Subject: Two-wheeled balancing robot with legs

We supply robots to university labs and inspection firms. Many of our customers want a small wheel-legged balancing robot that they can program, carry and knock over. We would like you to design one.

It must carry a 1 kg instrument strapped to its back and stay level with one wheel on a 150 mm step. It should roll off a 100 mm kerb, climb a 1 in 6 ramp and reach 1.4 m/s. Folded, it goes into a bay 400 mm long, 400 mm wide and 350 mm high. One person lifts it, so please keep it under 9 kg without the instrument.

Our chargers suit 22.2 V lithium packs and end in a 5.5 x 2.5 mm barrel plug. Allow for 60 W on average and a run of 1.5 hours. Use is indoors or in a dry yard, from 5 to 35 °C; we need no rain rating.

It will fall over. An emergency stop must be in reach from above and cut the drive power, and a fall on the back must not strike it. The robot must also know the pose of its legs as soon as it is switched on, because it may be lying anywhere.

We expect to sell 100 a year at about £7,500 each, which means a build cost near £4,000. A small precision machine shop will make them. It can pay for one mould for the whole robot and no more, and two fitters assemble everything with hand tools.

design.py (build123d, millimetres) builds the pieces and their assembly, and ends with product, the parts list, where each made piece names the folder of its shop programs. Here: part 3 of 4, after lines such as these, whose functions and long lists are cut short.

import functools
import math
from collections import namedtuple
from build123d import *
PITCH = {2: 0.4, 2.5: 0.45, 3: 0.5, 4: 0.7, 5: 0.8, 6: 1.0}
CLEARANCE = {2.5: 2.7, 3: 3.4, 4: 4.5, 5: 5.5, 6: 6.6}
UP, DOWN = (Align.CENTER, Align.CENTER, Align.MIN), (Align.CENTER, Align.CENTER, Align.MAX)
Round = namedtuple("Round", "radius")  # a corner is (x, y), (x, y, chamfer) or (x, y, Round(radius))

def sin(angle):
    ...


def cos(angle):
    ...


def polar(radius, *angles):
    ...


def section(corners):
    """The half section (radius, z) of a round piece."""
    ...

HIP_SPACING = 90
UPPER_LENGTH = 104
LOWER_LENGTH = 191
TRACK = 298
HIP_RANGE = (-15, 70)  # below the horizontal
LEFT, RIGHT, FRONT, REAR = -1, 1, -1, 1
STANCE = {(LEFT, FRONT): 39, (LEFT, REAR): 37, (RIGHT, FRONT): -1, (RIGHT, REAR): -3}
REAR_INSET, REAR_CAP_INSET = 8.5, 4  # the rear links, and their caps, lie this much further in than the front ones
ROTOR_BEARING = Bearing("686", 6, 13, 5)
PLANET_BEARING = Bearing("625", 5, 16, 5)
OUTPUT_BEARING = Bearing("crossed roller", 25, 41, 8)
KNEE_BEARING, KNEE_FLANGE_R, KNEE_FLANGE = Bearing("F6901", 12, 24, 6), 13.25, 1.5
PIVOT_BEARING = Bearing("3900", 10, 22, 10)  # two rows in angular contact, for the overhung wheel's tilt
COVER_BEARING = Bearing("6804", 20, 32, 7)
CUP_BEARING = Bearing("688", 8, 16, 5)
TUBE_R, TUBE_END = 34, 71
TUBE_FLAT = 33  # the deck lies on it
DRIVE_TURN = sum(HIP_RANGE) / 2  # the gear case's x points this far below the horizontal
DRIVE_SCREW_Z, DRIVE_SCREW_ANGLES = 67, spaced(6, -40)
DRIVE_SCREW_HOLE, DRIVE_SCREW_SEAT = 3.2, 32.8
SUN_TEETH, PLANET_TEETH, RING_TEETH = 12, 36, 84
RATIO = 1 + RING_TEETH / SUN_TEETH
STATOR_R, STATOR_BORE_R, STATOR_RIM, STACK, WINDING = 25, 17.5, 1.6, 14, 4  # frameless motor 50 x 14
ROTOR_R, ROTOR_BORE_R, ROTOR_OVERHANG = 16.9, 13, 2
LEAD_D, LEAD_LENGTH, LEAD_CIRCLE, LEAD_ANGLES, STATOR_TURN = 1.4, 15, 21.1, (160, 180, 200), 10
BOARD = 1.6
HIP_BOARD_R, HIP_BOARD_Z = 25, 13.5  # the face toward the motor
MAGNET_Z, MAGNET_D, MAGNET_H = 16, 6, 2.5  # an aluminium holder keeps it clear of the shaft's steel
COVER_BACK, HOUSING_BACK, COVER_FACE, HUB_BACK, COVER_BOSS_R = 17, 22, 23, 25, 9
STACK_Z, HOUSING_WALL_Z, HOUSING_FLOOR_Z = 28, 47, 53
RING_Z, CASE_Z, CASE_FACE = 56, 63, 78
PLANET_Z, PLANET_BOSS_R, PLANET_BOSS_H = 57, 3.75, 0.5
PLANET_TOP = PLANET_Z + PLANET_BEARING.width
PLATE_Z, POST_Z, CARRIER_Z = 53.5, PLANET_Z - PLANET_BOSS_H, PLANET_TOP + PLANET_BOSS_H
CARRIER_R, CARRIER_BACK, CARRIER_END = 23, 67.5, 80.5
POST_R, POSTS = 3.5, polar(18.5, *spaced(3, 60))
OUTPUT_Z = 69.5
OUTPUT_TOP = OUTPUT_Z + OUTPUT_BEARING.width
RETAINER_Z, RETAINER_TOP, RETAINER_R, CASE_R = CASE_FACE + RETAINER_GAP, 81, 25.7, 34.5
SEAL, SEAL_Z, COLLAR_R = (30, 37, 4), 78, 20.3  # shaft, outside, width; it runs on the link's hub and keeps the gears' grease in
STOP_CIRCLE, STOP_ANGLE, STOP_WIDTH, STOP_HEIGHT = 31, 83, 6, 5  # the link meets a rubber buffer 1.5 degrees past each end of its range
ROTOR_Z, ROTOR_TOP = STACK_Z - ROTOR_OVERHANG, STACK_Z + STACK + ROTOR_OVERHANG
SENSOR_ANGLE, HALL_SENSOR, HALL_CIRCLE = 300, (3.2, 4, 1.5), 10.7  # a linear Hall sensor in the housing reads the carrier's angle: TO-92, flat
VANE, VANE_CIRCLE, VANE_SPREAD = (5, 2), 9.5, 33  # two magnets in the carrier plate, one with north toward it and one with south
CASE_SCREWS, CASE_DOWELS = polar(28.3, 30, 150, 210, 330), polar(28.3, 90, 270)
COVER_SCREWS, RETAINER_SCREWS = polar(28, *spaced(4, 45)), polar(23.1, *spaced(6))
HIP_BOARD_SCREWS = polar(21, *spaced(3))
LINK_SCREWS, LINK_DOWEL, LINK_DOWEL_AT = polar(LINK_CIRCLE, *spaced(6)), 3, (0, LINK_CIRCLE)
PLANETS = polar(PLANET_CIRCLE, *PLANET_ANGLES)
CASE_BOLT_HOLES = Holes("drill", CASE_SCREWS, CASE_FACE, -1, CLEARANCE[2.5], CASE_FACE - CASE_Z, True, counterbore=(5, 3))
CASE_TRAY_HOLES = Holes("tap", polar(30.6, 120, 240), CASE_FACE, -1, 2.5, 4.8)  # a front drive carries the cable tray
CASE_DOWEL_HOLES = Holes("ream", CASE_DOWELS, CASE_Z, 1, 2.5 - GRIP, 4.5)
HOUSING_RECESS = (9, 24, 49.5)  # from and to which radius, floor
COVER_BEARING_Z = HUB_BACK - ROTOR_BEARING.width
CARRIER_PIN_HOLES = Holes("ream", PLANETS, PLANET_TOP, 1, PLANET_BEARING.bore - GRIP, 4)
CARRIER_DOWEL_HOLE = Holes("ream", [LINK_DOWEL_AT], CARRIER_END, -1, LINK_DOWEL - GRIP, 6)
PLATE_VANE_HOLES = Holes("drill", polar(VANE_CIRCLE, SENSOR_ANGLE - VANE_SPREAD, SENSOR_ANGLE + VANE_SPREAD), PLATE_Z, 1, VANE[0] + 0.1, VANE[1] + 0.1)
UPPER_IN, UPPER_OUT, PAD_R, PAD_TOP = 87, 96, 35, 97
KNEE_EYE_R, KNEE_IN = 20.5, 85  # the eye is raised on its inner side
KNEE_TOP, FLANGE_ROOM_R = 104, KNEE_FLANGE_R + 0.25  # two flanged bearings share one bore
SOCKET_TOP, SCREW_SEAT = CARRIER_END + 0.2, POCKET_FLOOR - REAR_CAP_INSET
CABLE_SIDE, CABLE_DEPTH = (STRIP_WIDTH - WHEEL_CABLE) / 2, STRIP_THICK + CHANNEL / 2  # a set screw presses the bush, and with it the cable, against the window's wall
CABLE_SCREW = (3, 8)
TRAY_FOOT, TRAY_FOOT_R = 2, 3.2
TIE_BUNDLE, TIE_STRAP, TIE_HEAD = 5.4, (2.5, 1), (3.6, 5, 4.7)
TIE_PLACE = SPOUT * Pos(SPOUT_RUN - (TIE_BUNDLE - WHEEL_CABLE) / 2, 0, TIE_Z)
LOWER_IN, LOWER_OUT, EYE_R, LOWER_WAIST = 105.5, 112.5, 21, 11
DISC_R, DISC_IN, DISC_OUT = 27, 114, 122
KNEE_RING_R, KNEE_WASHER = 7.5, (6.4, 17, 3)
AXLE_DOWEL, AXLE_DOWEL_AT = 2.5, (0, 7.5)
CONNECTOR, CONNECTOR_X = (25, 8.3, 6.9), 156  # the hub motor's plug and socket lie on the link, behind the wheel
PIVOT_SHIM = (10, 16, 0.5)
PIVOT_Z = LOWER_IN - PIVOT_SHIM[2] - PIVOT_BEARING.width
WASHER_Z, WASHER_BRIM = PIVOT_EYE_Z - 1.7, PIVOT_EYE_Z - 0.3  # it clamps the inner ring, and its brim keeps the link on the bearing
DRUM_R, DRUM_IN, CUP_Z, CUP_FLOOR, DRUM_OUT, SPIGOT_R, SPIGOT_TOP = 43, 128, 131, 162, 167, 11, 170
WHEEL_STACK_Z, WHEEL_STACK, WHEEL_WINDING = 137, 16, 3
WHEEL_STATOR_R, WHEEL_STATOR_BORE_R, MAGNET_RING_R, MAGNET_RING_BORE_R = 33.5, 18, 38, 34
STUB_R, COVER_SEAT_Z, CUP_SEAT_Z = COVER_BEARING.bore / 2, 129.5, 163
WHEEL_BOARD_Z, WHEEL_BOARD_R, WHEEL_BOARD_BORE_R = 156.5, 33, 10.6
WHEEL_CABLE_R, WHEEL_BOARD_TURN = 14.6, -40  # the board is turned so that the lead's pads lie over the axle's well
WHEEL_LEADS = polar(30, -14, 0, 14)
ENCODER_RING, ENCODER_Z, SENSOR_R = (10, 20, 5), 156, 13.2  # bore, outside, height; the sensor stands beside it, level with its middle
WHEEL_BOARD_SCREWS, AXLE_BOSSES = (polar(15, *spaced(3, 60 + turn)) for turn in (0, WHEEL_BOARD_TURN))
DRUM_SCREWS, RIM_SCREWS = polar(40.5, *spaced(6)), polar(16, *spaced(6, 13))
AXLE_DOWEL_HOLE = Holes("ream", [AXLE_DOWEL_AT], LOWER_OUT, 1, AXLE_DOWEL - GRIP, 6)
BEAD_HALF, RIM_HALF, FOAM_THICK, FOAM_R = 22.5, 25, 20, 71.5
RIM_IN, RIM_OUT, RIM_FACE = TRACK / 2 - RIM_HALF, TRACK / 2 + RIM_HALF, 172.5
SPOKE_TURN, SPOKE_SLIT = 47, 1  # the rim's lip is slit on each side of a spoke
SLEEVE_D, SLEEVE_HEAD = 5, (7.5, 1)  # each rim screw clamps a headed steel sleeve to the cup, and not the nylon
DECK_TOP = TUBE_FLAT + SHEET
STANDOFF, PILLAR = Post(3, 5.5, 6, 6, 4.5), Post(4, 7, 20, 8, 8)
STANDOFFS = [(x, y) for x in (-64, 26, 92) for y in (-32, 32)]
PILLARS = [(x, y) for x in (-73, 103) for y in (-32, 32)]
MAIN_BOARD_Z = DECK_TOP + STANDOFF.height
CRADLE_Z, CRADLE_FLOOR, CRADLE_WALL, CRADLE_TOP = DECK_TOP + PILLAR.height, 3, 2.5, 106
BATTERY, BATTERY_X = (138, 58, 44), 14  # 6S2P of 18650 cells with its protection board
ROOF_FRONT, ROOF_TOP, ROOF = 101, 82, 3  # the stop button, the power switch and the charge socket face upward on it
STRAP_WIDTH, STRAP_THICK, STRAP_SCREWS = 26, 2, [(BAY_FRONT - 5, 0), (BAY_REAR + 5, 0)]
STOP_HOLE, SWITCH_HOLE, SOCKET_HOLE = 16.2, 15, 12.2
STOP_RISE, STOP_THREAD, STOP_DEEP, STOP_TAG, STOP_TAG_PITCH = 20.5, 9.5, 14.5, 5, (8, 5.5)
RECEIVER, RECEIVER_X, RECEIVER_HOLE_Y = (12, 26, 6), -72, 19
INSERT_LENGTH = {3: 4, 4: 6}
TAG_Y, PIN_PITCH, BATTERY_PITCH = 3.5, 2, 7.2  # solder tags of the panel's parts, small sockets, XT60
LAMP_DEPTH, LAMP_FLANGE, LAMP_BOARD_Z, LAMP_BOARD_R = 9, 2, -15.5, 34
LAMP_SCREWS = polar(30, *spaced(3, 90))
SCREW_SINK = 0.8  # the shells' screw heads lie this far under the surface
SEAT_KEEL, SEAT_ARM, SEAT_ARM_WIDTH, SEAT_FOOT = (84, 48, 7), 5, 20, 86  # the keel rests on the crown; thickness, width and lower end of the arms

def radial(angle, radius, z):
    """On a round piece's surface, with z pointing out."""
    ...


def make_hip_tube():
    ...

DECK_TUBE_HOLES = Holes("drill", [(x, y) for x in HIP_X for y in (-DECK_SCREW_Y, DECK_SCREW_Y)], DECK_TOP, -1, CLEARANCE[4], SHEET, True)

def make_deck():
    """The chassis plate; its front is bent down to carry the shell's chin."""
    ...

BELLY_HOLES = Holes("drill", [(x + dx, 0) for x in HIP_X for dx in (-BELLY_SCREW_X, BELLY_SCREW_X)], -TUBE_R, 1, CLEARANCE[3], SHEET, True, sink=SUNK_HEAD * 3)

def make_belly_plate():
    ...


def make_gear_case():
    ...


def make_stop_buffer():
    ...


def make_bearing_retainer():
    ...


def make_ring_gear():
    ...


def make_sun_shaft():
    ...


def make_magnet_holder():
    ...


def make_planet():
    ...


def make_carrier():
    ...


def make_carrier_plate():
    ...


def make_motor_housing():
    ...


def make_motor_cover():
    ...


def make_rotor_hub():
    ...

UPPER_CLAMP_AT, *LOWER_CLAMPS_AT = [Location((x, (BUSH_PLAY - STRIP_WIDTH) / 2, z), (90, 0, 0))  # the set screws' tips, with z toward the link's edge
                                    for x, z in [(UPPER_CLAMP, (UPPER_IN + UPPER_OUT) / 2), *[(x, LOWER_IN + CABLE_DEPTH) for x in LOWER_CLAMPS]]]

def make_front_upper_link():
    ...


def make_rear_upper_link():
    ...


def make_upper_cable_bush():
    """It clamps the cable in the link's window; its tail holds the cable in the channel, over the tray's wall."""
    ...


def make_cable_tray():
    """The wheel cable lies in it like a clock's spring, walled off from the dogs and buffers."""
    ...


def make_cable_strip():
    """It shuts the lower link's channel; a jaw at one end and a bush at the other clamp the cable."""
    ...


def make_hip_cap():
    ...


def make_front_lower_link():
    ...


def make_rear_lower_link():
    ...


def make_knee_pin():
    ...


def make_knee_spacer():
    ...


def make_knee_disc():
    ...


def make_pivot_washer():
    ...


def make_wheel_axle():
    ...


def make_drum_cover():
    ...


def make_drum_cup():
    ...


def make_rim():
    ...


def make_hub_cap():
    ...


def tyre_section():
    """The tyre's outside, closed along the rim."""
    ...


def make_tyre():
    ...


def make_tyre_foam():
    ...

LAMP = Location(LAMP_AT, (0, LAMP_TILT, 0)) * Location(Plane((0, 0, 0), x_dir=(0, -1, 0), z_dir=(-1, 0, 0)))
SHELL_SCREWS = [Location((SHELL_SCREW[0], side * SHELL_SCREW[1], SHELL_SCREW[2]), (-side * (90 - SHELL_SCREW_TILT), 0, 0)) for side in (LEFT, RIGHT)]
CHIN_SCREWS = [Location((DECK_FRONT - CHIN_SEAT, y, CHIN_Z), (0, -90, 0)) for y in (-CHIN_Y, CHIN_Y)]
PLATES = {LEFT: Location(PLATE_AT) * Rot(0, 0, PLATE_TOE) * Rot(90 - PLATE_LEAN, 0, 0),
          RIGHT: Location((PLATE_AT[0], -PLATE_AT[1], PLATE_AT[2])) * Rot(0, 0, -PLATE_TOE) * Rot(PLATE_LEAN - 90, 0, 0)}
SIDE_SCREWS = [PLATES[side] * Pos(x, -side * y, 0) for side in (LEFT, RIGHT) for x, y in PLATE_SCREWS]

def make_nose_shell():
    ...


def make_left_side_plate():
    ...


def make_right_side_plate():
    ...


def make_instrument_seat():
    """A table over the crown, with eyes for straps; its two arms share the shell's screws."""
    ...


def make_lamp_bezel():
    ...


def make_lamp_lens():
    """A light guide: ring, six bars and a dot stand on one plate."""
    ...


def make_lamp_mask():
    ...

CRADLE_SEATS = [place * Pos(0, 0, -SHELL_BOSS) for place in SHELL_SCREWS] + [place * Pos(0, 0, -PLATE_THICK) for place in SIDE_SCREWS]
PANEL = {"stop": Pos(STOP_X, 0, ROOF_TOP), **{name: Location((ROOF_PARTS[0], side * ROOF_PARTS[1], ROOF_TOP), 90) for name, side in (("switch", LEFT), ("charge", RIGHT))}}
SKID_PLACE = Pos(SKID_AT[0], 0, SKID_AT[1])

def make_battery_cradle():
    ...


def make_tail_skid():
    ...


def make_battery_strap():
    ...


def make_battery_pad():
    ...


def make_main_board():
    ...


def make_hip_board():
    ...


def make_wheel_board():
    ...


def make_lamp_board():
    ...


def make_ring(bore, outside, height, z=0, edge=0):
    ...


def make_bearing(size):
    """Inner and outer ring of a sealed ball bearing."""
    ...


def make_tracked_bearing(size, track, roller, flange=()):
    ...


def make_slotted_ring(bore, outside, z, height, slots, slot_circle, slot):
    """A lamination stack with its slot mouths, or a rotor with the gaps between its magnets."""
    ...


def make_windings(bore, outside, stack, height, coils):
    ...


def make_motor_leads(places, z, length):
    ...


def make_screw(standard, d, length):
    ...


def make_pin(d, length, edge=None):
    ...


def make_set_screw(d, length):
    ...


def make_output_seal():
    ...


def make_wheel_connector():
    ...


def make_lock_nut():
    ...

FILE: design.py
def make_standoff(post):
    r, corner, pitch = post.d / 2, 0.59 * post.flats, PITCH[post.d]
    with BuildPart() as standoff:
        revolve(section([(0, 0), (corner, 0, 0.08 * post.flats), (corner, post.height, 0.08 * post.flats), (0, post.height)]), Axis.Z)
        with BuildSketch():
            RegularPolygon(post.flats / 2, 6, major_radius=False, rotation=30)
        extrude(amount=post.height, mode=Mode.INTERSECT)
        revolve(section([(0, 0), (r - 0.64 * pitch, 0), (r - 0.64 * pitch, -1.5 * pitch), (r, -1.5 * pitch), (r, -post.stud, 0.3), (0, -post.stud)]), Axis.Z)
        with Locations((0, 0, post.height)):
            Cylinder(r, post.depth, align=DOWN, mode=Mode.SUBTRACT)
    return standoff.part


def make_rim_sleeve():
    (head, thick), length = SLEEVE_HEAD, RIM_FACE - DRUM_OUT
    with BuildPart() as sleeve:
        revolve(section([(CLEARANCE[3] / 2, 0), (head / 2, 0), (head / 2, -thick), (SLEEVE_D / 2, -thick), (SLEEVE_D / 2, -length, 0.2), (CLEARANCE[3] / 2, -length)]), Axis.Z)
    return sleeve.part


def make_hall_sensor():
    length, width, height = HALL_SENSOR
    with BuildPart() as sensor:  # its three legs are cut short and soldered to the lead
        Box(length, width, height, align=UP)
        chamfer(sensor.edges().filter_by(Axis.X).group_by(Axis.Z)[-1], height / 2)
        with Locations((length / 2, 0, height / 2)):
            with GridLocations(0, 1.27, 1, 3):
                Box(length, 0.45, 0.4, align=(Align.MIN, Align.CENTER, Align.CENTER))
    return sensor.part


def make_cable_tie():
    width, thick = TIE_STRAP
    with BuildPart() as tie:  # closed, with its tail cut off
        Cylinder(TIE_BUNDLE / 2 + thick, width)
        with Locations((TIE_BUNDLE / 2, 0)):
            Box(*TIE_HEAD, align=(Align.MIN, Align.CENTER, Align.CENTER))
        Cylinder(TIE_BUNDLE / 2, width, mode=Mode.SUBTRACT)
    return tie.part


def make_block(size, edge):
    with BuildPart() as block:
        Box(*size, align=UP)
        fillet(block.edges().filter_by(Axis.X), edge)
    return block.part


def make_power_switch():
    with BuildPart() as switch:  # its sprung wings catch behind the panel
        revolve(section([(0, -12), (SWITCH_HOLE / 2 - 0.15, -12), (SWITCH_HOLE / 2 - 0.15, 0), (9, 0), (9, 1.8, Round(0.9)), (0, 1.8)]), Axis.Z)
        for hand in (-1, 1):
            extrude(section([(hand * 6, -ROOF), (hand * 7.9, -ROOF), (hand * 7.2, -11), (hand * 6, -11)]), 1.5, both=True)
        extrude(section([(-5, 1.8), (5, 1.8), (5, 4), (0, 2.6), (-5, 2.4)]), 3.5, both=True)
        with Locations((0, -TAG_Y, -12), (0, TAG_Y, -12)):
            Box(4.8, 0.8, 7, align=DOWN)
    return switch.part


def make_stop_button():
    with BuildPart() as button:  # threaded body, collar, stem and head
        revolve(section([(0, -STOP_THREAD), (8, -STOP_THREAD), (8, 0), (10, 0), (10, 4, Round(1.2)), (6.5, 4), (6.5, 9), (15, 9, Round(1.5)), (15, STOP_RISE, Round(7)), (0, STOP_RISE)]), Axis.Z)
    return button.part


def make_stop_contacts():
    with BuildPart() as contacts:  # two contacts in the short body's end, with two tags each; they pass through the panel's hole
        with Locations((0, 0, -STOP_DEEP)):
            Cylinder(7.4, STOP_DEEP - STOP_THREAD, align=UP)
            with GridLocations(*STOP_TAG_PITCH, 2, 2):
                Box(0.5, 2.8, STOP_TAG, align=DOWN)
    return contacts.part


def make_charge_socket():
    with BuildPart() as socket:  # for a barrel plug of 5.5 x 2.5
        revolve(section([(0, -14), (6, -14), (6, 0), (6.9, 0), (6.9, 2, 0.4), (3.15, 2), (3.15, -8), (1.2, -8), (1.2, 0), (0, 0)]), Axis.Z)
        with Locations((0, -TAG_Y, -14), (0, TAG_Y, -14)):
            Box(2.5, 0.4, 4.5, align=DOWN)
    return socket.part


def make_nut(thread, across, height):
    with BuildPart() as nut:
        with BuildSketch():
            RegularPolygon(across / 2, 6, major_radius=False)
            Circle(thread / 2, mode=Mode.SUBTRACT)
        extrude(amount=height)
    return nut.part


# ================================================================ where everything stands
SIDES = (LEFT, RIGHT)
HIPS = list(STANCE)


def hip_point(end):
    return Vector(end * HIP_SPACING / 2, 0, 0)


def knee_point(side, end):
    return hip_point(end) + Vector(end * cos(STANCE[side, end]), 0, -sin(STANCE[side, end])) * UPPER_LENGTH


def wheel_point(side):
    front, rear = knee_point(side, FRONT), knee_point(side, REAR)
    span = rear - front
    return (front + rear) / 2 + Vector(span.Z, 0, -span.X).normalized() * math.sqrt(LOWER_LENGTH ** 2 - span.length ** 2 / 4)


LEAN = math.degrees(math.atan2(wheel_point(RIGHT).Z - wheel_point(LEFT).Z, TRACK))  # both tyres touch the floor
TYRE_REACH = (Rot(0, LEAN, 0) * tyre_section()).bounding_box().max.X
BODY = Rot(0, 0, 90) * Pos(0, 0, TYRE_REACH - wheel_point(LEFT).Z * cos(LEAN) - TRACK / 2 * sin(LEAN)) * Rot(-LEAN, 0, 0)


def across(side, point, x_dir, shift=0):
    """A frame on a cross axis: z outward from the centre plane."""
    return BODY * Location(Plane(point, x_dir=x_dir, z_dir=(0, side, 0))) * Pos(0, 0, shift)


def at(point, z, flip=False):
    return Location((*point, z), (180 if flip else 0, 0, 0))


def point_of(place, x=0, y=0, z=0):
    return list((place * Pos(x, y, z)).position)


def way_of(place, x, y, z):
    return list(((place * Pos(x, y, z)).position - place.position).normalized())


TUBES = [BODY * Location(Plane(hip_point(end), x_dir=(end, 0, 0), z_dir=(0, -end, 0))) for end in (FRONT, REAR)]
CASES = [across(side, hip_point(end), (end * cos(DRIVE_TURN), 0, -sin(DRIVE_TURN))) for side, end in HIPS]
CARRIER_TURNS = [side * end * (STANCE[side, end] - DRIVE_TURN) for side, end in HIPS]
THIGHS = [case * Rot(0, 0, turn) for case, turn in zip(CASES, CARRIER_TURNS)]
ROTORS = [case * Rot(0, 0, RATIO * turn) for case, turn in zip(CASES, CARRIER_TURNS)]
PLANET_PLACES = [thigh * Pos(*p) * Rot(0, 0, 180 / PLANET_TEETH - turn * RING_TEETH / PLANET_TEETH) for thigh, turn in zip(THIGHS, CARRIER_TURNS) for p in PLANETS]
SHINS = [across(side, knee_point(side, end), wheel_point(side) - knee_point(side, end)) for side, end in HIPS]
KNEES = [shin * Pos(0, 0, -REAR_INSET * (end == REAR)) for shin, (_, end) in zip(SHINS, HIPS)]
AXLES = [shin * Pos(LOWER_LENGTH, 0, 0) for shin in SHINS[0::2]]
WHEELS = [across(side, wheel_point(side), (1, 0, 0)) * Rot(0, 0, SPOKE_TURN) for side in SIDES]
TYRES = [across(LEFT, wheel_point(side), (1, 0, 0), -side * TRACK / 2) for side in SIDES]
STATOR_PLACE = at((0, 0), STACK_Z + STACK, True) * Rot(0, 0, -STATOR_TURN)
DRIVE_SEATS = [[TUBES[end == REAR] * radial(a, DRIVE_SCREW_SEAT, -end * side * DRIVE_SCREW_Z) for a in DRIVE_SCREW_ANGLES] for side, end in HIPS]
BUFFERS = [Rot(0, 0, hand * STOP_ANGLE) * Location((STOP_CIRCLE, 0, CASE_FACE), hand * 90) for hand in (1, -1)]
WHEEL_STATORS = [axle * Rot(0, 0, WHEEL_BOARD_TURN) for axle in AXLES]
CABLE_CLAMPS = [[thigh * UPPER_CLAMP_AT, *[shin * clamp for clamp in LOWER_CLAMPS_AT]] for thigh, shin in zip(THIGHS[0::2], SHINS[0::2])]
LAMP_PLACE = BODY * LAMP
SENSOR_FRAMES = [case * Rot(0, 0, SENSOR_ANGLE) for case in CASES]

if __name__ == "__main__":
    tube, gear_case, retainer, ring_gear, sun, planet = make_hip_tube(), make_gear_case(), make_bearing_retainer(), make_ring_gear(), make_sun_shaft(), make_planet()
    carrier, carrier_plate, housing, motor_cover, rotor_hub, hip_board = make_carrier(), make_carrier_plate(), make_motor_housing(), make_motor_cover(), make_rotor_hub(), make_hip_board()
    front_upper, rear_upper, front_lower, rear_lower, hip_cap = make_front_upper_link(), make_rear_upper_link(), make_front_lower_link(), make_rear_lower_link(), make_hip_cap()
    knee_pin, knee_spacer, knee_disc, pivot_washer = make_knee_pin(), make_knee_spacer(), make_knee_disc(), make_pivot_washer()
    stop_buffer, magnet_holder, seal = make_stop_buffer(), make_magnet_holder(), make_output_seal()
    cable_strip, upper_bush, cable_screw, connector = make_cable_strip(), make_upper_cable_bush(), make_set_screw(*CABLE_SCREW), make_wheel_connector()
    cable_tray, cable_tie, hall_sensor, vane, rim_sleeve = make_cable_tray(), make_cable_tie(), make_hall_sensor(), make_pin(*VANE), make_rim_sleeve()
    axle, drum_cover, drum_cup, wheel_board = make_wheel_axle(), make_drum_cover(), make_drum_cup(), make_wheel_board()
    rim, hub_cap, tyre, foam = make_rim(), make_hub_cap(), make_tyre(), make_tyre_foam()
    stack = make_slotted_ring(STATOR_BORE_R, STATOR_R, 0, STACK, 18, STATOR_BORE_R, (2.4, 1.2))
    windings = make_windings(STATOR_BORE_R + 1.3, STATOR_R - STATOR_RIM, STACK, WINDING, 18)
    leads = make_motor_leads(polar(LEAD_CIRCLE, *[a + STATOR_TURN for a in LEAD_ANGLES]), STACK + WINDING, LEAD_LENGTH)
    rotor = make_slotted_ring(ROTOR_BORE_R, ROTOR_R, -ROTOR_OVERHANG, ROTOR_TOP - ROTOR_Z, 20, ROTOR_R, (4.3, 0.5))
    wheel_stack = make_slotted_ring(WHEEL_STATOR_BORE_R, WHEEL_STATOR_R, 0, WHEEL_STACK, 24, WHEEL_STATOR_R, (3, 1.6))
    wheel_windings = make_windings(WHEEL_STATOR_BORE_R + 3.5, WHEEL_STATOR_R - 1.6, WHEEL_STACK, WHEEL_WINDING, 24)
    wheel_leads = make_motor_leads(WHEEL_LEADS, WHEEL_STACK + WHEEL_WINDING, 3)
    magnet_ring = make_slotted_ring(MAGNET_RING_BORE_R, MAGNET_RING_R, WHEEL_STACK_Z - 1, WHEEL_STACK + 2, 28, MAGNET_RING_BORE_R, (4, 0.6))
    output_bearing = make_tracked_bearing(OUTPUT_BEARING, 16.35, 2.1)
    knee_bearing = make_tracked_bearing(KNEE_BEARING, 9, 1.6, [(KNEE_FLANGE_R, 0), (KNEE_FLANGE_R, KNEE_FLANGE), (KNEE_BEARING.od / 2, KNEE_FLANGE)])
    pivot_bearing = make_tracked_bearing(PIVOT_BEARING, 8.3, 1.4)
    rotor_bearing, planet_bearing, cover_bearing, cup_bearing = map(make_bearing, (ROTOR_BEARING, PLANET_BEARING, COVER_BEARING, CUP_BEARING))
    SCREWS = {"Drive screw": ("ISO7380", 3, 8), "Case screw": ("ISO4762", 2.5, 25), "Retainer screw": ("ISO7380", 2.5, 8), "Carrier screw": ("ISO10642", 3, 8),
              "Motor cover screw": ("ISO4762", 2.5, 10), "Driver screw": ("ISO7380", 2.5, 6), "Link screw": ("ISO4762", 3, 12), "Knee bolt": ("ISO7380", 6, 50),
              "Pivot screw": ("ISO7380", 5, 12), "Drum screw": ("ISO10642", 2.5, 8), "Rim screw": ("ISO7380", 3, 10), "Deck screw": ("ISO7380", 4, 8),
              "Belly screw": ("ISO10642", 3, 8), "Board screw": ("ISO7380", 3, 5), "Cradle screw": ("ISO4762", 4, 10), "Strap screw": ("ISO7380", 3, 6), "Tray screw": ("ISO7380", 2.5, 6),
              "Lamp screw": ("ISO7380", 3, 12), "Chin screw": ("ISO7380", 3, 6), "Shell screw": ("ISO10642", 4, 16), "Plate screw": ("ISO10642", 4, 10)}
    PINS = {"Case dowel": (2.5, 16), "Planet pin": (5, 12), "Link dowel": (LINK_DOWEL, 10), "Axle dowel": (AXLE_DOWEL, 12)}
    screw = {name: make_screw(*size) for name, size in SCREWS.items()}
    pin = {name: make_pin(*size) for name, size in PINS.items()}
    insert = {d: make_ring(d, d + 1, length, -length) for d, length in INSERT_LENGTH.items()}
    magnet, encoder_ring = make_pin(MAGNET_D, MAGNET_H, 0.15), make_ring(*ENCODER_RING)
    knee_washer, pivot_shim, knee_nut = make_ring(*KNEE_WASHER), make_ring(*PIVOT_SHIM), make_lock_nut()
    standoff, pillar, post_nut, pillar_nut = make_standoff(STANDOFF), make_standoff(PILLAR), make_nut(3, 5.5, 2.4), make_nut(4, 7, 3.2)
    ROTOR_SEATS, KNEE_SEATS = (HOUSING_WALL_Z, COVER_BEARING_Z), (at((0, 0), KNEE_IN), at((0, 0), KNEE_TOP, True))
    floor_z = CRADLE_Z + CRADLE_FLOOR

    assembly = Compound(children=[
        BODY * make_deck(),  # Deck-1
        *[place * tube for place in TUBES],  # Hip tube
        BODY * make_belly_plate(),  # Belly plate-1
        *[BODY * at(p, DECK_TOP) * screw["Deck screw"] for p in DECK_TUBE_HOLES.at],  # Deck screw
        *[BODY * at(p, -TUBE_R, True) * screw["Belly screw"] for p in BELLY_HOLES.at],  # Belly screw
        *[place * gear_case for place in CASES],  # Gear case
        *[seat * screw["Drive screw"] for seats in DRIVE_SEATS for seat in seats],  # Drive screw
        *[place * Pos(0, 0, OUTPUT_Z) * output_bearing[0] for place in THIGHS],  # Output bearing inner ring
        *[place * Pos(0, 0, OUTPUT_Z) * output_bearing[1] for place in CASES],  # Output bearing outer ring
        *[place * retainer for place in CASES],  # Bearing retainer
        *[place * at(p, RETAINER_TOP) * screw["Retainer screw"] for place in CASES for p in RETAINER_SCREWS],  # Retainer screw
        *[place * Pos(0, 0, SEAL_Z) * seal for place in CASES],  # Output seal
        *[place * seat * stop_buffer for place in CASES for seat in BUFFERS],  # Stop buffer
        *[place * at(p, CASE_Z + CASE_DOWEL_HOLES.depth, True) * pin["Case dowel"] for place in CASES for p in CASE_DOWELS],  # Case dowel
        *[place * at(p, CASE_FACE - CASE_BOLT_HOLES.counterbore[1]) * screw["Case screw"] for place in CASES for p in CASE_SCREWS],  # Case screw
        *[place * ring_gear for place in CASES],  # Ring gear
        *[place * carrier for place in THIGHS],  # Carrier
        *[place * carrier_plate for place in THIGHS],  # Carrier plate
        *[place * at(p, PLATE_Z, True) * screw["Carrier screw"] for place in THIGHS for p in POSTS],  # Carrier screw
        *[place * at(p, PLATE_Z + PLATE_VANE_HOLES.depth, True) * vane for place in THIGHS for p in PLATE_VANE_HOLES.at],  # Carrier magnet
        *[place * at(p, PLANET_TOP + CARRIER_PIN_HOLES.depth, True) * pin["Planet pin"] for place in THIGHS for p in PLANETS],  # Planet pin
        *[place * planet for place in PLANET_PLACES],  # Planet
        *[place * Pos(0, 0, PLANET_Z) * planet_bearing[0] for place in PLANET_PLACES],  # Planet bearing inner ring
        *[place * Pos(0, 0, PLANET_Z) * planet_bearing[1] for place in PLANET_PLACES],  # Planet bearing outer ring
        *[place * housing for place in CASES],  # Motor housing
        *[place * Pos(HALL_CIRCLE, 0, HOUSING_RECESS[2]) * hall_sensor for place in SENSOR_FRAMES],  # Carrier sensor
        *[place * STATOR_PLACE * stack for place in CASES],  # Hip stator
        *[place * STATOR_PLACE * windings for place in CASES],  # Hip windings
        *[place * STATOR_PLACE * leads for place in CASES],  # Hip motor leads
        *[place * STATOR_PLACE * rotor for place in ROTORS],  # Hip rotor
        *[place * rotor_hub for place in ROTORS],  # Rotor hub
        *[place * sun for place in ROTORS],  # Sun shaft
        *[place * magnet_holder for place in ROTORS],  # Magnet holder
        *[place * Pos(0, 0, MAGNET_Z) * magnet for place in ROTORS],  # Encoder magnet
        *[place * Pos(0, 0, z) * rotor_bearing[0] for place in CASES for z in ROTOR_SEATS],  # Rotor bearing inner ring
        *[place * Pos(0, 0, z) * rotor_bearing[1] for place in CASES for z in ROTOR_SEATS],  # Rotor bearing outer ring
        *[place * motor_cover for place in CASES],  # Motor cover

        *[place * at(p, COVER_BACK, True) * screw["Motor cover screw"] for place in CASES for p in COVER_SCREWS],  # Motor cover screw
        *[place * at((0, 0), HIP_BOARD_Z, True) * hip_board for place in CASES],  # Hip board
        *[place * at(p, HIP_BOARD_Z - BOARD, True) * screw["Driver screw"] for place in CASES for p in HIP_BOARD_SCREWS],  # Driver screw
        *[place * cable_tray for place in CASES[0::2]],  # Cable tray
        *[place * at(p, CASE_FACE + TRAY_FOOT) * screw["Tray screw"] for place in CASES[0::2] for p in CASE_TRAY_HOLES.at],  # Tray screw
        *[place * TIE_PLACE * cable_tie for place in CASES[0::2]],  # Cable tie
        *[place * front_upper for place in THIGHS[0::2]],  # Front upper link
        *[place * rear_upper for place in THIGHS[1::2]],  # Rear upper link
        *[place * at(LINK_DOWEL_AT, CARRIER_END - CARRIER_DOWEL_HOLE.depth) * pin["Link dowel"] for place in THIGHS],  # Link dowel
        *[place * at(p, SCREW_SEAT) * screw["Link screw"] for place in THIGHS for p in LINK_SCREWS],  # Link screw
        *[place * Pos(0, 0, -REAR_CAP_INSET * (end == REAR)) * hip_cap for place, (_, end) in zip(THIGHS, HIPS)],  # Hip cap
        *[place * seat * knee_bearing[0] for place in KNEES for seat in KNEE_SEATS],  # Knee bearing inner ring
        *[place * seat * knee_bearing[1] for place in KNEES for seat in KNEE_SEATS],  # Knee bearing outer ring
        *[place * knee_spacer for place in KNEES],  # Knee spacer
        *[place * knee_pin for place in KNEES],  # Knee pin
        *[place * knee_disc for place in KNEES],  # Knee disc
        *[place * Pos(0, 0, DISC_OUT) * screw["Knee bolt"] for place in KNEES],  # Knee bolt
        *[place * at((0, 0), KNEE_IN, True) * knee_washer for place in KNEES],  # Knee washer
        *[place * at((0, 0), KNEE_IN - KNEE_WASHER[2], True) * knee_nut for place in KNEES],  # Knee nut
        *[place * front_lower for place in SHINS[0::2]],  # Front lower link
        *[place * rear_lower for place in SHINS[1::2]],  # Rear lower link
        *[place * upper_bush for place in THIGHS[0::2]],  # Upper cable bush
        *[place * cable_strip for place in SHINS[0::2]],  # Cable strip
        *[clamp * Pos(0, 0, CABLE_SCREW[1]) * cable_screw for clamps in CABLE_CLAMPS for clamp in clamps],  # Cable screw
        *[place * Pos(CONNECTOR_X, CABLE_SIDE / 2, LOWER_OUT) * connector for place in SHINS[0::2]],  # Wheel connector
        *[place * axle for place in AXLES],  # Wheel axle
        *[place * at(AXLE_DOWEL_AT, LOWER_OUT + AXLE_DOWEL_HOLE.depth, True) * pin["Axle dowel"] for place in AXLES],  # Axle dowel
        *[place * at((0, 0), LOWER_IN, True) * pivot_shim for place in AXLES],  # Pivot spacer
        *[place * Pos(0, 0, PIVOT_Z) * pivot_bearing[0] for place in AXLES],  # Pivot bearing inner ring
        *[place * Pos(0, 0, PIVOT_Z) * pivot_bearing[1] for place in AXLES],  # Pivot bearing outer ring
        *[place * pivot_washer for place in AXLES],  # Pivot washer
        *[place * at((0, 0), WASHER_Z, True) * screw["Pivot screw"] for place in AXLES],  # Pivot screw
        *[place * Pos(0, 0, WHEEL_STACK_Z) * wheel_stack for place in WHEEL_STATORS],  # Wheel stator
        *[place * Pos(0, 0, WHEEL_STACK_Z) * wheel_windings for place in WHEEL_STATORS],  # Wheel windings
        *[place * Pos(0, 0, WHEEL_STACK_Z) * wheel_leads for place in WHEEL_STATORS],  # Wheel motor leads
        *[place * Pos(0, 0, WHEEL_BOARD_Z) * wheel_board for place in WHEEL_STATORS],  # Wheel board
        *[place * at(p, WHEEL_BOARD_Z + BOARD) * screw["Driver screw"] for place in WHEEL_STATORS for p in WHEEL_BOARD_SCREWS],  # Driver screw
        *[place * Pos(0, 0, COVER_SEAT_Z) * cover_bearing[0] for place in AXLES],  # Cover bearing inner ring
        *[place * Pos(0, 0, COVER_SEAT_Z) * cover_bearing[1] for place in WHEELS],  # Cover bearing outer ring
        *[place * Pos(0, 0, CUP_SEAT_Z) * cup_bearing[0] for place in AXLES],  # Cup bearing inner ring
        *[place * Pos(0, 0, CUP_SEAT_Z) * cup_bearing[1] for place in WHEELS],  # Cup bearing outer ring
        *[place * drum_cup for place in WHEELS],  # Drum cup
        *[place * magnet_ring for place in WHEELS],  # Wheel rotor
        *[place * Pos(0, 0, ENCODER_Z) * encoder_ring for place in WHEELS],  # Encoder ring
        *[place * drum_cover for place in WHEELS],  # Drum cover
        *[place * at(p, DRUM_IN, True) * screw["Drum screw"] for place in WHEELS for p in DRUM_SCREWS],  # Drum screw
        *[place * rim for place in WHEELS],  # Rim
        *[place * at(p, RIM_FACE) * rim_sleeve for place in WHEELS for p in RIM_SCREWS],  # Rim sleeve
        *[place * at(p, RIM_FACE) * screw["Rim screw"] for place in WHEELS for p in RIM_SCREWS],  # Rim screw
        *[place * hub_cap for place in WHEELS],  # Hub cap
        *[place * tyre for place in TYRES],  # Tyre
        *[place * Pos(0, 0, z) * foam for place in TYRES for z in (-FOAM_THICK, 0)],  # Tyre foam
        *[BODY * at(p, DECK_TOP) * standoff for p in STANDOFFS],  # Standoff
        BODY * Pos(0, 0, MAIN_BOARD_Z) * make_main_board(),  # Main board-1
        *[BODY * at(p, MAIN_BOARD_Z + BOARD) * screw["Board screw"] for p in STANDOFFS],  # Board screw
        *[BODY * at(p, DECK_TOP) * pillar for p in PILLARS],  # Pillar
        *[BODY * at(p, TUBE_FLAT, True) * post_nut for p in STANDOFFS],  # Post nut
        *[BODY * at(p, TUBE_FLAT, True) * pillar_nut for p in PILLARS],  # Pillar nut
        BODY * make_battery_cradle(),  # Battery cradle-1
        BODY * SKID_PLACE * make_tail_skid(),  # Tail skid-1
        *[BODY * at(p, floor_z) * screw["Cradle screw"] for p in PILLARS],  # Cradle screw
        *[BODY * seat * insert[4] for seat in CRADLE_SEATS],  # Shell insert
        *[BODY * at(p, CRADLE_TOP) * insert[3] for p in STRAP_SCREWS],  # Small insert
        BODY * Pos(BATTERY_X, 0, floor_z) * make_block(BATTERY, 6),  # Battery-1
        BODY * Pos(BATTERY_X, 0, CRADLE_TOP) * Rot(180, 0, 0) * make_battery_pad(),  # Battery pad-1
        BODY * Pos(0, 0, CRADLE_TOP) * make_battery_strap(),  # Battery strap-1
        *[BODY * at(p, CRADLE_TOP + STRAP_THICK) * screw["Strap screw"] for p in STRAP_SCREWS],  # Strap screw
        BODY * Pos(RECEIVER_X, 0, floor_z) * make_block(RECEIVER, 1),  # Receiver-1
        BODY * PANEL["switch"] * make_power_switch(),  # Power switch-1
        BODY * PANEL["stop"] * make_stop_button(),  # Stop button-1
        BODY * PANEL["stop"] * at((0, 0), -ROOF, True) * make_ring(16, 20, 4),  # Stop button nut-1
        BODY * PANEL["stop"] * make_stop_contacts(),  # Stop contacts-1
        BODY * PANEL["charge"] * make_charge_socket(),  # Charge socket-1
        BODY * PANEL["charge"] * at((0, 0), -ROOF, True) * make_nut(12, 14, 2.5),  # Charge socket nut-1
        BODY * make_nose_shell(),  # Nose shell-1
        *[LAMP_PLACE * at(p, -LAMP_DEPTH, True) * insert[3] for p in LAMP_SCREWS],  # Small insert
        LAMP_PLACE * make_lamp_bezel(),  # Lamp bezel-1
        LAMP_PLACE * make_lamp_lens(),  # Lamp lens-1
        LAMP_PLACE * make_lamp_mask(),  # Lamp mask-1
        LAMP_PLACE * Pos(0, 0, LAMP_BOARD_Z - BOARD) * make_lamp_board(),  # Lamp board-1
        *[LAMP_PLACE * at(p, LAMP_BOARD_Z - BOARD, True) * screw["Lamp screw"] for p in LAMP_SCREWS],  # Lamp screw
        *[BODY * place * screw["Chin screw"] for place in CHIN_SCREWS],  # Chin screw
        BODY * make_instrument_seat(),  # Instrument seat-1
        *[BODY * place * Pos(0, 0, SEAT_ARM - SCREW_SINK) * screw["Shell screw"] for place in SHELL_SCREWS],  # Shell screw
        BODY * PLATES[LEFT] * make_left_side_plate(),  # Left side plate-1
        BODY * PLATES[RIGHT] * make_right_side_plate(),  # Right side plate-1
        *[BODY * place * Pos(0, 0, -SCREW_SINK) * screw["Plate screw"] for place in SIDE_SCREWS],  # Plate screw
    ])

    # ============================================================ the product
    def of(piece, k=0, each=1, skip=0):
        """The names of the copies of a piece in the k-th of several like assemblies."""
        return [f"{piece}-{skip + k * each + n + 1}" for n in range(each)]

    def one(piece, k=0):
        return f"{piece}-{k + 1}"

    def rings(bearing, k):
        return [one(f"{bearing} inner ring", k), one(f"{bearing} outer ring", k)]

    def put(copies, way=None, travel=30, **more):
        return {"put": [copies] if isinstance(copies, str) else copies, **({"from": way, "travel": travel} if way else {}), **more}

    def moves(*steps):
        """Straight moves, given in the body's frame."""
        return [list((BODY * Pos(step)).position - BODY.position) for step in steps]

    def group(name, *steps):
        return {"group": name, "steps": list(steps)}

    def made(name, material, finish):
        return {name: {"folder": name.lower().replace(" ", "_"), "material": material, "finish": finish}}

    def bought(name, material, finish, grams, **more):
        return {"bought": name, "material": material, "finish": finish, "grams": grams, **more}

    def thread(male, d, z0, z1, pitch=None):
        return {"male": male, "d": d, "pitch": pitch or PITCH[d], "from": [0, 0, z0], "to": [0, 0, z1]}

    def hexagon_post(post, grams):
        return bought(f"male-female hexagon standoff M{post.d} x {post.height} + {post.stud}, {post.flats} across flats, brass", "brass", BLACK, grams,
                      threads=[thread(True, post.d, -1.5 * PITCH[post.d], -post.stud), thread(False, post.d, post.height, post.height - post.depth)])

    ALUMINIUM, STRONG, SHEET_ALLOY, GEAR_STEEL = "aluminium 6061-T6", "aluminium 7075-T6", "aluminium 5052-H32", "case-hardening steel 16MnCr5"
    BLACK, GREY, DARK = "#252527 anodised aluminium", "#8c8d90 paint", "#232325 plastic"
    HIP_MOTOR = "frameless torque motor 50 x 14, bore 26, 0.42 N m"
    WHEEL_MOTOR = "frameless outer-rotor torque motor 76 x 16, bore 36, 24 V, 1.1 N m, 300 rpm"
    CROSSED = "crossed roller bearing 25 x 41 x 8, split outer ring, 3.83 kN"
    FLANGED = f"flanged ball bearing {KNEE_BEARING.code}-2RS 12 x 24 x 6, flange 26.5 x 1.5, 2.89 kN"
    TWO_ROW = f"double-row angular contact ball bearing {PIVOT_BEARING.code}-2RS 10 x 22 x 10, 4.6 kN"
    STOP = "emergency stop button 16 mm, short body, 30 mm head, twist release, 2 NC, 3 A"
    pieces = {}
    for names, material, finish in [
        (["Hip tube", "Gear case", "Bearing retainer", "Front upper link", "Rear upper link", "Front lower link", "Rear lower link", "Knee disc", "Drum cup", "Drum cover"], ALUMINIUM, BLACK),
        (["Motor housing", "Motor cover", "Magnet holder"], ALUMINIUM, "aluminium"), (["Carrier", "Carrier plate", "Rotor hub", "Knee spacer"], STRONG, "aluminium"), (["Wheel axle"], STRONG, BLACK),
        (["Deck", "Belly plate", "Battery strap"], SHEET_ALLOY, BLACK), (["Sun shaft", "Planet"], GEAR_STEEL, "steel"), (["Ring gear"], "alloy steel 42CrMo4", "steel"),
        (["Knee pin", "Pivot washer"], "free-cutting steel 11SMnPb30", "blackened steel"), (["Stop buffer", "Tail skid"], "rubber NBR", "black rubber"),
        (["Nose shell", "Left side plate", "Right side plate", "Hip cap"], "PA12", GREY), (["Battery cradle", "Lamp bezel", "Lamp mask", "Hub cap", "Upper cable bush", "Cable strip", "Cable tray", "Instrument seat"], "PA12", DARK), (["Rim"], "PA12", "#4a4b4e plastic"),
        (["Lamp lens"], "resin", "white plastic"), (["Tyre"], "rubber NR", "black rubber"), (["Tyre foam", "Battery pad"], "foam", "dark grey foam"),
        (["Main board", "Hip board", "Wheel board", "Lamp board"], "FR4", "black plastic"),
    ]:
        for name in names:
            pieces |= made(name, material, finish)
    pieces |= {name: {"bought": f"{standard} M{d}x{length}", "finish": "blackened steel"} for name, (standard, d, length) in SCREWS.items()}
    pieces |= {name: {"bought": f"ISO2338 {d}x{length}"} for name, (d, length) in PINS.items()}
    for name, size in (("Rotor", ROTOR_BEARING), ("Planet", PLANET_BEARING), ("Cover", COVER_BEARING), ("Cup", CUP_BEARING)):
        pieces |= {f"{name} bearing {ring} ring": {"bought": f"BEARING {size.code}"} for ring in ("inner", "outer")}
    pieces |= {
        "Output bearing inner ring": bought(CROSSED, "bearing steel", "ground steel", 21), "Output bearing outer ring": bought(CROSSED, "bearing steel", "ground steel", 29),
        "Output seal": bought("radial shaft sealing ring 30 x 37 x 4, NBR", "rubber NBR", "black rubber", 3),
        "Knee bearing inner ring": bought(FLANGED, "bearing steel", "blackened steel", 4.6), "Knee bearing outer ring": bought(FLANGED, "bearing steel", "blackened steel", 7),
        "Pivot bearing inner ring": bought(TWO_ROW, "bearing steel", "blackened steel", 6.5), "Pivot bearing outer ring": bought(TWO_ROW, "bearing steel", "blackened steel", 8.5),
        "Hip stator": bought(HIP_MOTOR, "laminated silicon steel", "steel", 69.3), "Hip windings": bought(HIP_MOTOR, "copper, potted", "copper", 43),
        "Hip rotor": bought(HIP_MOTOR, "steel ring with neodymium magnets", "nickel", 48.8), "Hip motor leads": bought(HIP_MOTOR, "copper wire in ptfe", "red plastic", 0.69),
        "Wheel stator": bought(WHEEL_MOTOR, "laminated silicon steel", "steel", 185), "Wheel windings": bought(WHEEL_MOTOR, "copper, potted", "copper", 85),
        "Wheel rotor": bought(WHEEL_MOTOR, "steel ring with neodymium magnets", "nickel", 115), "Wheel motor leads": bought(WHEEL_MOTOR, "copper wire", "copper", 0.1),
        "Encoder magnet": bought("disc magnet 6 x 2.5, magnetised across", "neodymium", "nickel", 0.53), "Encoder ring": bought("ring magnet 20 x 10 x 5, magnetised across", "neodymium", "nickel", 8.8),
        "Knee washer": bought("heavy washer DIN 7349, 6.4 x 17 x 3", "steel", "blackened steel", 4.6), "Knee nut": {"bought": "ISO7040 M6", "finish": "blackened steel"},
        "Pivot spacer": bought("shim ring DIN 988 10 x 16 x 0.5", "steel", "blackened steel", 0.48), "Post nut": {"bought": "ISO4032 M3", "finish": "blackened steel"},
        "Cable screw": {"bought": "ISO4026 M{}x{}".format(*CABLE_SCREW), "finish": "blackened steel"},
        "Wheel connector": bought("Micro-Fit 3.0 plug and socket, wire to wire, 4 ways, 8.5 A", "pa6", "black plastic", 1.6),
        "Small insert": {"bought": "INSERT M3x4"}, "Shell insert": {"bought": "INSERT M4x6"},
        "Standoff": hexagon_post(STANDOFF, 1.4), "Pillar": hexagon_post(PILLAR, 7.2), "Pillar nut": {"bought": "ISO4032 M4", "finish": "blackened steel"},
        "Carrier magnet": {"bought": "MAGNET {}x{}".format(*VANE)}, "Carrier sensor": bought("linear Hall sensor DRV5055A3, TO-92, 3.3 V, 15 mV/mT", "plastic", "black plastic", 0.1),
        "Cable tie": bought("black UV-stabilised nylon cable tie, 2.5 wide, 80 N, cut flush", "pa66", "black plastic", 0.15),
        "Rim sleeve": bought("headed compression limiter for M3, knurled steel, 3.4 x 5 x 5.5, head 7.5 x 1", "steel", "blackened steel", 0.65),
        "Battery": bought("lithium-ion battery pack 6S2P 18650, 22.2 V 5 Ah 40 A, with protection board, thermistor and XT60 lead", "cells in shrink sleeve", "black plastic", 620),
        "Receiver": bought("2.4 GHz radio receiver, serial output, 5 V 0.05 A", "plastic", "black plastic", 4),
        "Power switch": bought("round rocker switch, hole 15, on-off, 3 A 250 V", "pa6", "black plastic", 3),
        "Stop button": bought(STOP, "plastic", "red plastic", 9, threads=[thread(True, 16, -0.5, -STOP_THREAD, 1)]), "Stop contacts": bought(STOP, "plastic", "black plastic", 2),
        "Stop button nut": bought("panel ring nut M16 x 1", "brass", "nickel", 3.5, threads=[thread(False, 16, 0, 4, 1)]),
        "Charge socket": bought("charging socket for a barrel plug 5.5 x 2.5, M12 x 1, 30 V 5 A", "plastic", "black plastic", 4, threads=[thread(True, 12, 0, -14, 1)]),
        "Charge socket nut": bought("panel nut M12 x 1", "brass", "nickel", 1.5, threads=[thread(False, 12, 0, 2.5, 1)]),
    }

    UPWARD, DOWNWARD, FORWARD, REARWARD = (way_of(BODY, *v) for v in ((0, 0, 1), (0, 0, -1), (-1, 0, 0), (1, 0, 0)))
    WORD = {LEFT: "left", RIGHT: "right"}
    HIP_NAMES = [f"{WORD[side]} {'front' if end == FRONT else 'rear'}" for side, end in HIPS]
    UPPER_LINKS = ["Front upper link-1", "Rear upper link-1", "Front upper link-2", "Rear upper link-2"]
    LOWER_LINKS = ["Front lower link-1", "Rear lower link-1", "Front lower link-2", "Rear lower link-2"]
    HIP_RATED, HIP_PEAK = 0.42 * RATIO * 0.95, 1.2 * RATIO * 0.94
    # Each gear case is filled with 3 g of lithium EP grease, NLGI 1, behind its output seal and the rotor's sealed bearings.
    # Screws in metal are set with medium threadlocker, and the pressed outer rings with retaining compound as well
    bodies, joins, joints, couples, drives, loops, order = {"frame": ["Deck-1"]}, [], [], [], [], [], []

    for h, (side, end) in enumerate(HIPS):
        name, out, inward, down = HIP_NAMES[h], way_of(CASES[h], 0, 0, 1), way_of(CASES[h], 0, 0, -1), way_of(BODY, 0, end, 0)
        link, planets, seats, knee_seats = UPPER_LINKS[h], range(3 * h, 3 * h + 3), (2 * h, 2 * h + 1), (2 * h, 2 * h + 1)
        bodies[f"{name} thigh"] = [link, one("Carrier", h), one("Carrier plate", h), one("Output bearing inner ring", h), one("Hip cap", h), *of("Carrier screw", h, 3), *of("Planet pin", h, 3),
                                   *of("Planet bearing inner ring", h, 3), one("Link dowel", h), *of("Link screw", h, 6), *of("Knee bearing outer ring", h, 2), *of("Carrier magnet", h, 2)]
        bodies[f"{name} rotor"] = [one("Sun shaft", h), one("Rotor hub", h), one("Hip rotor", h), one("Magnet holder", h), one("Encoder magnet", h), *of("Rotor bearing inner ring", h, 2)]
        bodies[f"{name} shin"] = [LOWER_LINKS[h], *[one(f"Knee {piece}", h) for piece in ("pin", "spacer", "disc", "bolt", "washer", "nut")], *of("Knee bearing inner ring", h, 2)]
        joints += [{"name": f"{name} hip", "type": "hinge", "on": "frame", "moves": f"{name} thigh", "at": point_of(CASES[h], z=OUTPUT_TOP), "axis": down,
                    "range": [limit - STANCE[side, end] for limit in HIP_RANGE],
                    "after": {f"{HIP_NAMES[h ^ 1]} hip": 0}},
                   {"name": f"{name} motor", "type": "hinge", "on": "frame", "moves": f"{name} rotor", "at": point_of(CASES[h], z=STACK_Z), "axis": down},
                   {"name": f"{name} knee", "type": "hinge", "on": f"{name} thigh", "moves": f"{name} shin", "at": point_of(KNEES[h], z=UPPER_OUT), "axis": down}]
        couples.append({"follows": f"{name} motor", "drive": f"{name} hip", "ratio": RATIO, "between": [one("Sun shaft", h), one("Planet", 3 * h)], "planet": True})
        for p in planets:
            planet_name = f"{name} planet {p % 3 + 1}"
            bodies[planet_name] = [one("Planet", p), one("Planet bearing outer ring", p)]
            joints.append({"name": planet_name, "type": "hinge", "on": f"{name} thigh", "moves": planet_name, "at": point_of(PLANET_PLACES[p], z=PLANET_Z), "axis": down})
            couples.append({"follows": planet_name, "drive": f"{name} hip", "ratio": -RING_TEETH / PLANET_TEETH, "between": [one("Planet", p), one("Ring gear", h)], "planet": True})
            joins += [[one("Planet bearing outer ring", p), one("Planet", p), "press"], [one("Planet bearing inner ring", p), one("Planet pin", p), "press"], [one("Planet pin", p), one("Carrier", h), "press"]]
        drives.append({"joint": f"{name} hip", "by": [one("Hip stator", h), one("Hip rotor", h)], "rated": round(HIP_RATED, 1), "peak": round(HIP_PEAK, 1), "speed": 720, "brake": False})
        joins += [[one("Hip stator", h), one("Motor housing", h), "glue"], [one("Hip rotor", h), one("Rotor hub", h), "glue"], [one("Rotor hub", h), one("Sun shaft", h), "press"],
                  [one("Magnet holder", h), one("Sun shaft", h), "glue"], [one("Encoder magnet", h), one("Magnet holder", h), "glue"], [one("Output seal", h), one("Bearing retainer", h), "press"],
                  [one("Hip motor leads", h), one("Hip board", h), "solder"], [one("Hip cap", h), link, "snap"],
                  [one("Rotor bearing outer ring", seats[0]), one("Motor housing", h), "glue"], [one("Rotor bearing outer ring", seats[1]), one("Motor cover", h), "glue"],
                  *[[ring, one("Sun shaft", h), "press"] for ring in of("Rotor bearing inner ring", h, 2)],
                  *[[dowel, one("Gear case", h), "press"] for dowel in of("Case dowel", h, 2)], *[[buffer, one("Gear case", h), "glue"] for buffer in of("Stop buffer", h, 2)],
                  [one("Carrier sensor", h), one("Motor housing", h), "glue"], *[[magnet, one("Carrier plate", h), "glue"] for magnet in of("Carrier magnet", h, 2)],
                  [one("Link dowel", h), one("Carrier", h), "press"],
                  *[[ring, link, "press"] for ring in of("Knee bearing outer ring", h, 2)], [one("Knee pin", h), LOWER_LINKS[h], "press"]]
        order += [
            *[group(f"planet {p + 1}", put(one("Planet", p)), put(rings("Planet bearing", p), inward, 10)) for p in planets],
            group(f"{name} carrier", put(one("Carrier", h)), put(one("Link dowel", h), out, 10), put(of("Planet pin", h, 3), inward, 15),
                  *[put(f"@planet {p + 1}", inward, 12) for p in planets], put(one("Carrier plate", h), inward, 10), put(of("Carrier screw", h, 3), inward, 12), put(of("Carrier magnet", h, 2), inward, 10)),
            group(f"{name} magnets", put(one("Rotor hub", h)), put(one("Hip rotor", h), inward, 25)),
            group(f"{name} rotor", put(one("Sun shaft", h)), put(rings("Rotor bearing", seats[0]), inward, 35), put(f"@{name} magnets", inward, 30), put(rings("Rotor bearing", seats[1]), inward, 10)),
            group(f"{name} encoder", put(one("Magnet holder", h)), put(one("Encoder magnet", h), inward, 10)),
            group(f"{name} motor", put(one("Motor housing", h)), put([one("Hip stator", h), one("Hip windings", h), one("Hip motor leads", h)], inward, 30), put(f"@{name} rotor", inward, 55),
                  put(one("Motor cover", h), inward, 20), put(of("Motor cover screw", h, 4), inward, 15), put(f"@{name} encoder", inward, 15),
                  put(one("Hip board", h), inward, 10), put(of("Driver screw", h, 3), inward, 10), put(one("Carrier sensor", h), out, 15)),
            group(f"{name} retainer", put(one("Bearing retainer", h)), put(one("Output seal", h), out, 10)),
            group(f"{name} drive", put(one("Gear case", h)), put(rings("Output bearing", h), out, 15), put(f"@{name} retainer", out, 10), put(of("Retainer screw", h, 6), out, 12),
                  put(of("Case dowel", h, 2), inward, 10), put(f"@{name} carrier", inward, 30), put(one("Ring gear", h), inward, 15),
                  put(f"@{name} motor", inward, 15), put(of("Case screw", h, 4), out, 35), put(of("Stop buffer", h, 2), out, 10)),
            group(f"{name} upper link", put(link), put(rings("Knee bearing", knee_seats[0]), inward, 10), put(one("Knee spacer", h), out, 15), put(rings("Knee bearing", knee_seats[1]), out, 10),
                  *([put(one("Upper cable bush", h // 2), inward, 22), put(one("Cable screw", 3 * h // 2), way_of(CABLE_CLAMPS[h // 2][0], 0, 0, 1), 20)] if end == FRONT else [])),
            group(f"{name} lower link", put(LOWER_LINKS[h]), put(one("Knee pin", h), inward, 15), *([put(rings("Pivot bearing", h // 2), out, 15)] if end == REAR else []))]

    for t in range(2):
        order.append(group(f"tube {t + 1}", put(one("Hip tube", t)), *[step for h in (t, t + 2) for step in (
            put(f"@{HIP_NAMES[h]} drive", way_of(CASES[h], 0, 0, 1), 65), *[put(name, way_of(seat, 0, 0, 1), 12) for name, seat in zip(of("Drive screw", h, 6), DRIVE_SEATS[h])])]))

    for w, side in enumerate(SIDES):
        name, out, inward = WORD[side], way_of(WHEELS[w], 0, 0, 1), way_of(WHEELS[w], 0, 0, -1)
        board_screws = of("Driver screw", w, 3, 3 * len(HIPS))
        bodies[f"{name} front shin"] += [*[one(piece, w) for piece in ("Wheel axle", "Pivot spacer", "Pivot bearing inner ring", "Pivot washer", "Pivot screw", "Wheel stator", "Wheel windings", "Wheel motor leads",
                                                                       "Wheel board", "Cover bearing inner ring", "Cup bearing inner ring", "Cable strip", "Wheel connector")],
                                         one("Axle dowel", w), *board_screws, *of("Cable screw", w, 3)[1:]]
        bodies[f"{name} front thigh"] += [one("Upper cable bush", w), one("Cable screw", 3 * w)]
        bodies[f"{name} rear shin"].append(one("Pivot bearing outer ring", w))
        bodies[f"{name} wheel"] = [*[one(piece, w) for piece in ("Drum cup", "Drum cover", "Wheel rotor", "Encoder ring", "Cover bearing outer ring", "Cup bearing outer ring", "Rim", "Hub cap", "Tyre")],
                                   *of("Drum screw", w, 6), *of("Rim screw", w, 6), *of("Rim sleeve", w, 6), *of("Tyre foam", w, 2)]
        joints.append({"name": f"{name} wheel", "type": "hinge", "on": f"{name} front shin", "moves": f"{name} wheel", "at": point_of(WHEELS[w], z=TRACK / 2), "axis": way_of(BODY, 0, -1, 0)})
        loops.append({"between": [f"{name} rear shin", f"{name} front shin"], "at": point_of(WHEELS[w], z=PIVOT_Z + PIVOT_BEARING.width / 2), "axis": out})
        drives.append({"joint": f"{name} wheel", "by": [one("Wheel stator", w), one("Wheel rotor", w)], "rated": 1.1, "peak": 2.8, "speed": 1200, "brake": False})
        joins += [[one("Wheel stator", w), one("Wheel axle", w), "glue"], [one("Wheel rotor", w), one("Drum cup", w), "glue"], [one("Encoder ring", w), one("Drum cup", w), "glue"],
                  [one("Cover bearing outer ring", w), one("Drum cover", w), "press"], [one("Cup bearing outer ring", w), one("Drum cup", w), "press"],
                  [one("Cover bearing inner ring", w), one("Wheel axle", w), "press"], [one("Cup bearing inner ring", w), one("Wheel axle", w), "press"],
                  [one("Pivot bearing outer ring", w), one("Rear lower link", w), "press"], [one("Axle dowel", w), one("Wheel axle", w), "press"],
                  [one("Wheel motor leads", w), one("Wheel board", w), "solder"], [one("Tyre", w), one("Rim", w), "glue"], [one("Hub cap", w), one("Rim", w), "glue"],
                  *[[sleeve, one("Rim", w), "press"] for sleeve in of("Rim sleeve", w, 6)], [one("Cable tie", w), one("Cable tray", w), "tie"],
                  [one("Wheel connector", w), one("Front lower link", w), "glue"]]  # its socket is held by a pad of adhesive tape
        order += [
            group(f"{name} cup", put(one("Drum cup", w)), put(rings("Cup bearing", w), inward, 45), put(one("Encoder ring", w), inward, 40), put(one("Wheel rotor", w), inward, 30)),
            group(f"{name} drum cover", put(one("Drum cover", w)), put(rings("Cover bearing", w), out, 12)),
            group(f"{name} hub motor", put(one("Wheel axle", w)), put(one("Axle dowel", w), inward, 30), put([one("Wheel stator", w), one("Wheel windings", w), one("Wheel motor leads", w)], inward, 65),
                  put(one("Wheel board", w), out, 15), put(board_screws, out, 20), put(f"@{name} cup", out, 45), put(f"@{name} drum cover", inward, 45), put(of("Drum screw", w, 6), inward, 12)),
            group(f"{name} lower leg", put(f"@{name} hub motor"), put(f"@{name} front lower link", inward, 30), put(one("Pivot spacer", w), inward, 15), put(f"@{name} rear lower link", inward, 12),
                  put(one("Pivot washer", w), inward, 10), put(one("Pivot screw", w), inward, 15)),
            group(f"{name} tyre", put(one("Tyre", w)), *[put(ring, out, 60) for ring in of("Tyre foam", w, 2)]),
            group(f"{name} road wheel", put(one("Rim", w)), put(of("Rim sleeve", w, 6), out, 10), put(f"@{name} tyre", out, 60), put(one("Hub cap", w), out, 10))]

    LAMP_BACK = way_of(LAMP_PLACE, 0, 0, -1)
    joins += [*[[name, "Battery cradle-1", "press"] for name in of("Shell insert", 0, 8) + of("Small insert", 0, 2)], *[[name, "Nose shell-1", "press"] for name in of("Small insert", 0, 3, 2)],
              ["Lamp lens-1", "Lamp bezel-1", "glue"], ["Lamp mask-1", "Lamp lens-1", "glue"], ["Battery pad-1", "Battery strap-1", "glue"], ["Receiver-1", "Battery cradle-1", "glue"],
              ["Power switch-1", "Battery cradle-1", "snap"], ["Tail skid-1", "Battery cradle-1", "glue"]]
    order += [
        group("cradle", put("Battery cradle-1"), *[put(one("Shell insert", k), way_of(BODY * seat, 0, 0, 1), 10) for k, seat in enumerate(CRADLE_SEATS)], put(of("Small insert", 0, 2), UPWARD, 10),
              put("Power switch-1", UPWARD, 45), put("Charge socket-1", UPWARD, 45), put("Charge socket nut-1", path=moves((0, 0, -16), (0, -10, 0), (0, 0, -15))),
              put(["Stop button-1", "Stop contacts-1"], UPWARD, 40), put("Stop button nut-1", DOWNWARD, 30), put("Tail skid-1", REARWARD, 10), put("Receiver-1", UPWARD, 60)),
        group("strap", put("Battery strap-1"), put("Battery pad-1", DOWNWARD, 10)),
        group("lamp", put("Lamp lens-1"), put("Lamp mask-1", way_of(LAMP_PLACE, 0, 0, 1), 12), put("Lamp bezel-1", way_of(LAMP_PLACE, 0, 0, 1), 20)),
        group("nose", put("Nose shell-1"), put(of("Small insert", 0, 3, 2), LAMP_BACK, 10), put("@lamp", LAMP_BACK, 20), put("Lamp board-1", LAMP_BACK, 15), put(of("Lamp screw", 0, 3), LAMP_BACK, 15)),
        put("Deck-1"), put(of("Standoff", 0, 6) + of("Pillar", 0, 4), UPWARD, 12), put(of("Post nut", 0, 6) + of("Pillar nut", 0, 4), DOWNWARD, 10),
        put("@tube 1", DOWNWARD, 90), put("@tube 2", DOWNWARD, 90), put(of("Deck screw", 0, 4), UPWARD, 15), put("Belly plate-1", DOWNWARD, 10), put(of("Belly screw", 0, 4), DOWNWARD, 12),
        put("Main board-1", UPWARD, 25), put(of("Board screw", 0, 6), UPWARD, 12),
        put("@cradle", UPWARD, 20), put(of("Cradle screw", 0, 4), UPWARD, 60), put("Battery-1", UPWARD, 65), put("@strap", UPWARD, 20), put(of("Strap screw", 0, 2), UPWARD, 12)]

    for w, side in enumerate(SIDES):
        out, inward, hips = way_of(WHEELS[w], 0, 0, 1), way_of(WHEELS[w], 0, 0, -1), (2 * w, 2 * w + 1)
        # The leg's cable is clamped in the front link, coiled into the tray as the link goes on, tied to the spout and plugged in.
        order += [put(one("Cable tray", w), out, 25), put(of("Tray screw", w, 2), out, 15)]
        order += [step for h in hips for step in (put(f"@{HIP_NAMES[h]} upper link", out, 20), put(of("Link screw", h, 6), out, 25), put(one("Hip cap", h), out, 12))]
        order += [put(f"@{WORD[side]} lower leg", out, 25), put(of("Knee disc", w, 2), out, 12), put(of("Knee bolt", w, 2), out, 50), put(of("Knee washer", w, 2), inward, 15),
                  put(of("Knee nut", w, 2), inward, 15), put(one("Wheel connector", w), way_of(SHINS[2 * w], 0, 1, 0), 60), put(one("Cable strip", w), inward, 8), put(one("Cable tie", w), in_place="tied"),
                  *[put(name, way_of(clamp, 0, 0, 1), 20) for name, clamp in zip(of("Cable screw", w, 3)[1:], CABLE_CLAMPS[w][1:])], put(f"@{WORD[side]} road wheel", out, 55), put(of("Rim screw", w, 6), out, 15)]
    order += [put("@nose", FORWARD, 200), put(of("Chin screw", 0, 2), FORWARD, 25), put("Instrument seat-1", UPWARD, 60),
              *[put(one("Shell screw", k), way_of(BODY * place, 0, 0, 1), 20) for k, place in enumerate(SHELL_SCREWS)]]
    for w, side in enumerate(SIDES):
        out = way_of(BODY * PLATES[side], 0, 0, 1)
        order += [put(f"{WORD[side].title()} side plate-1", out, 15), put(of("Plate screw", w, 3), out, 15)]
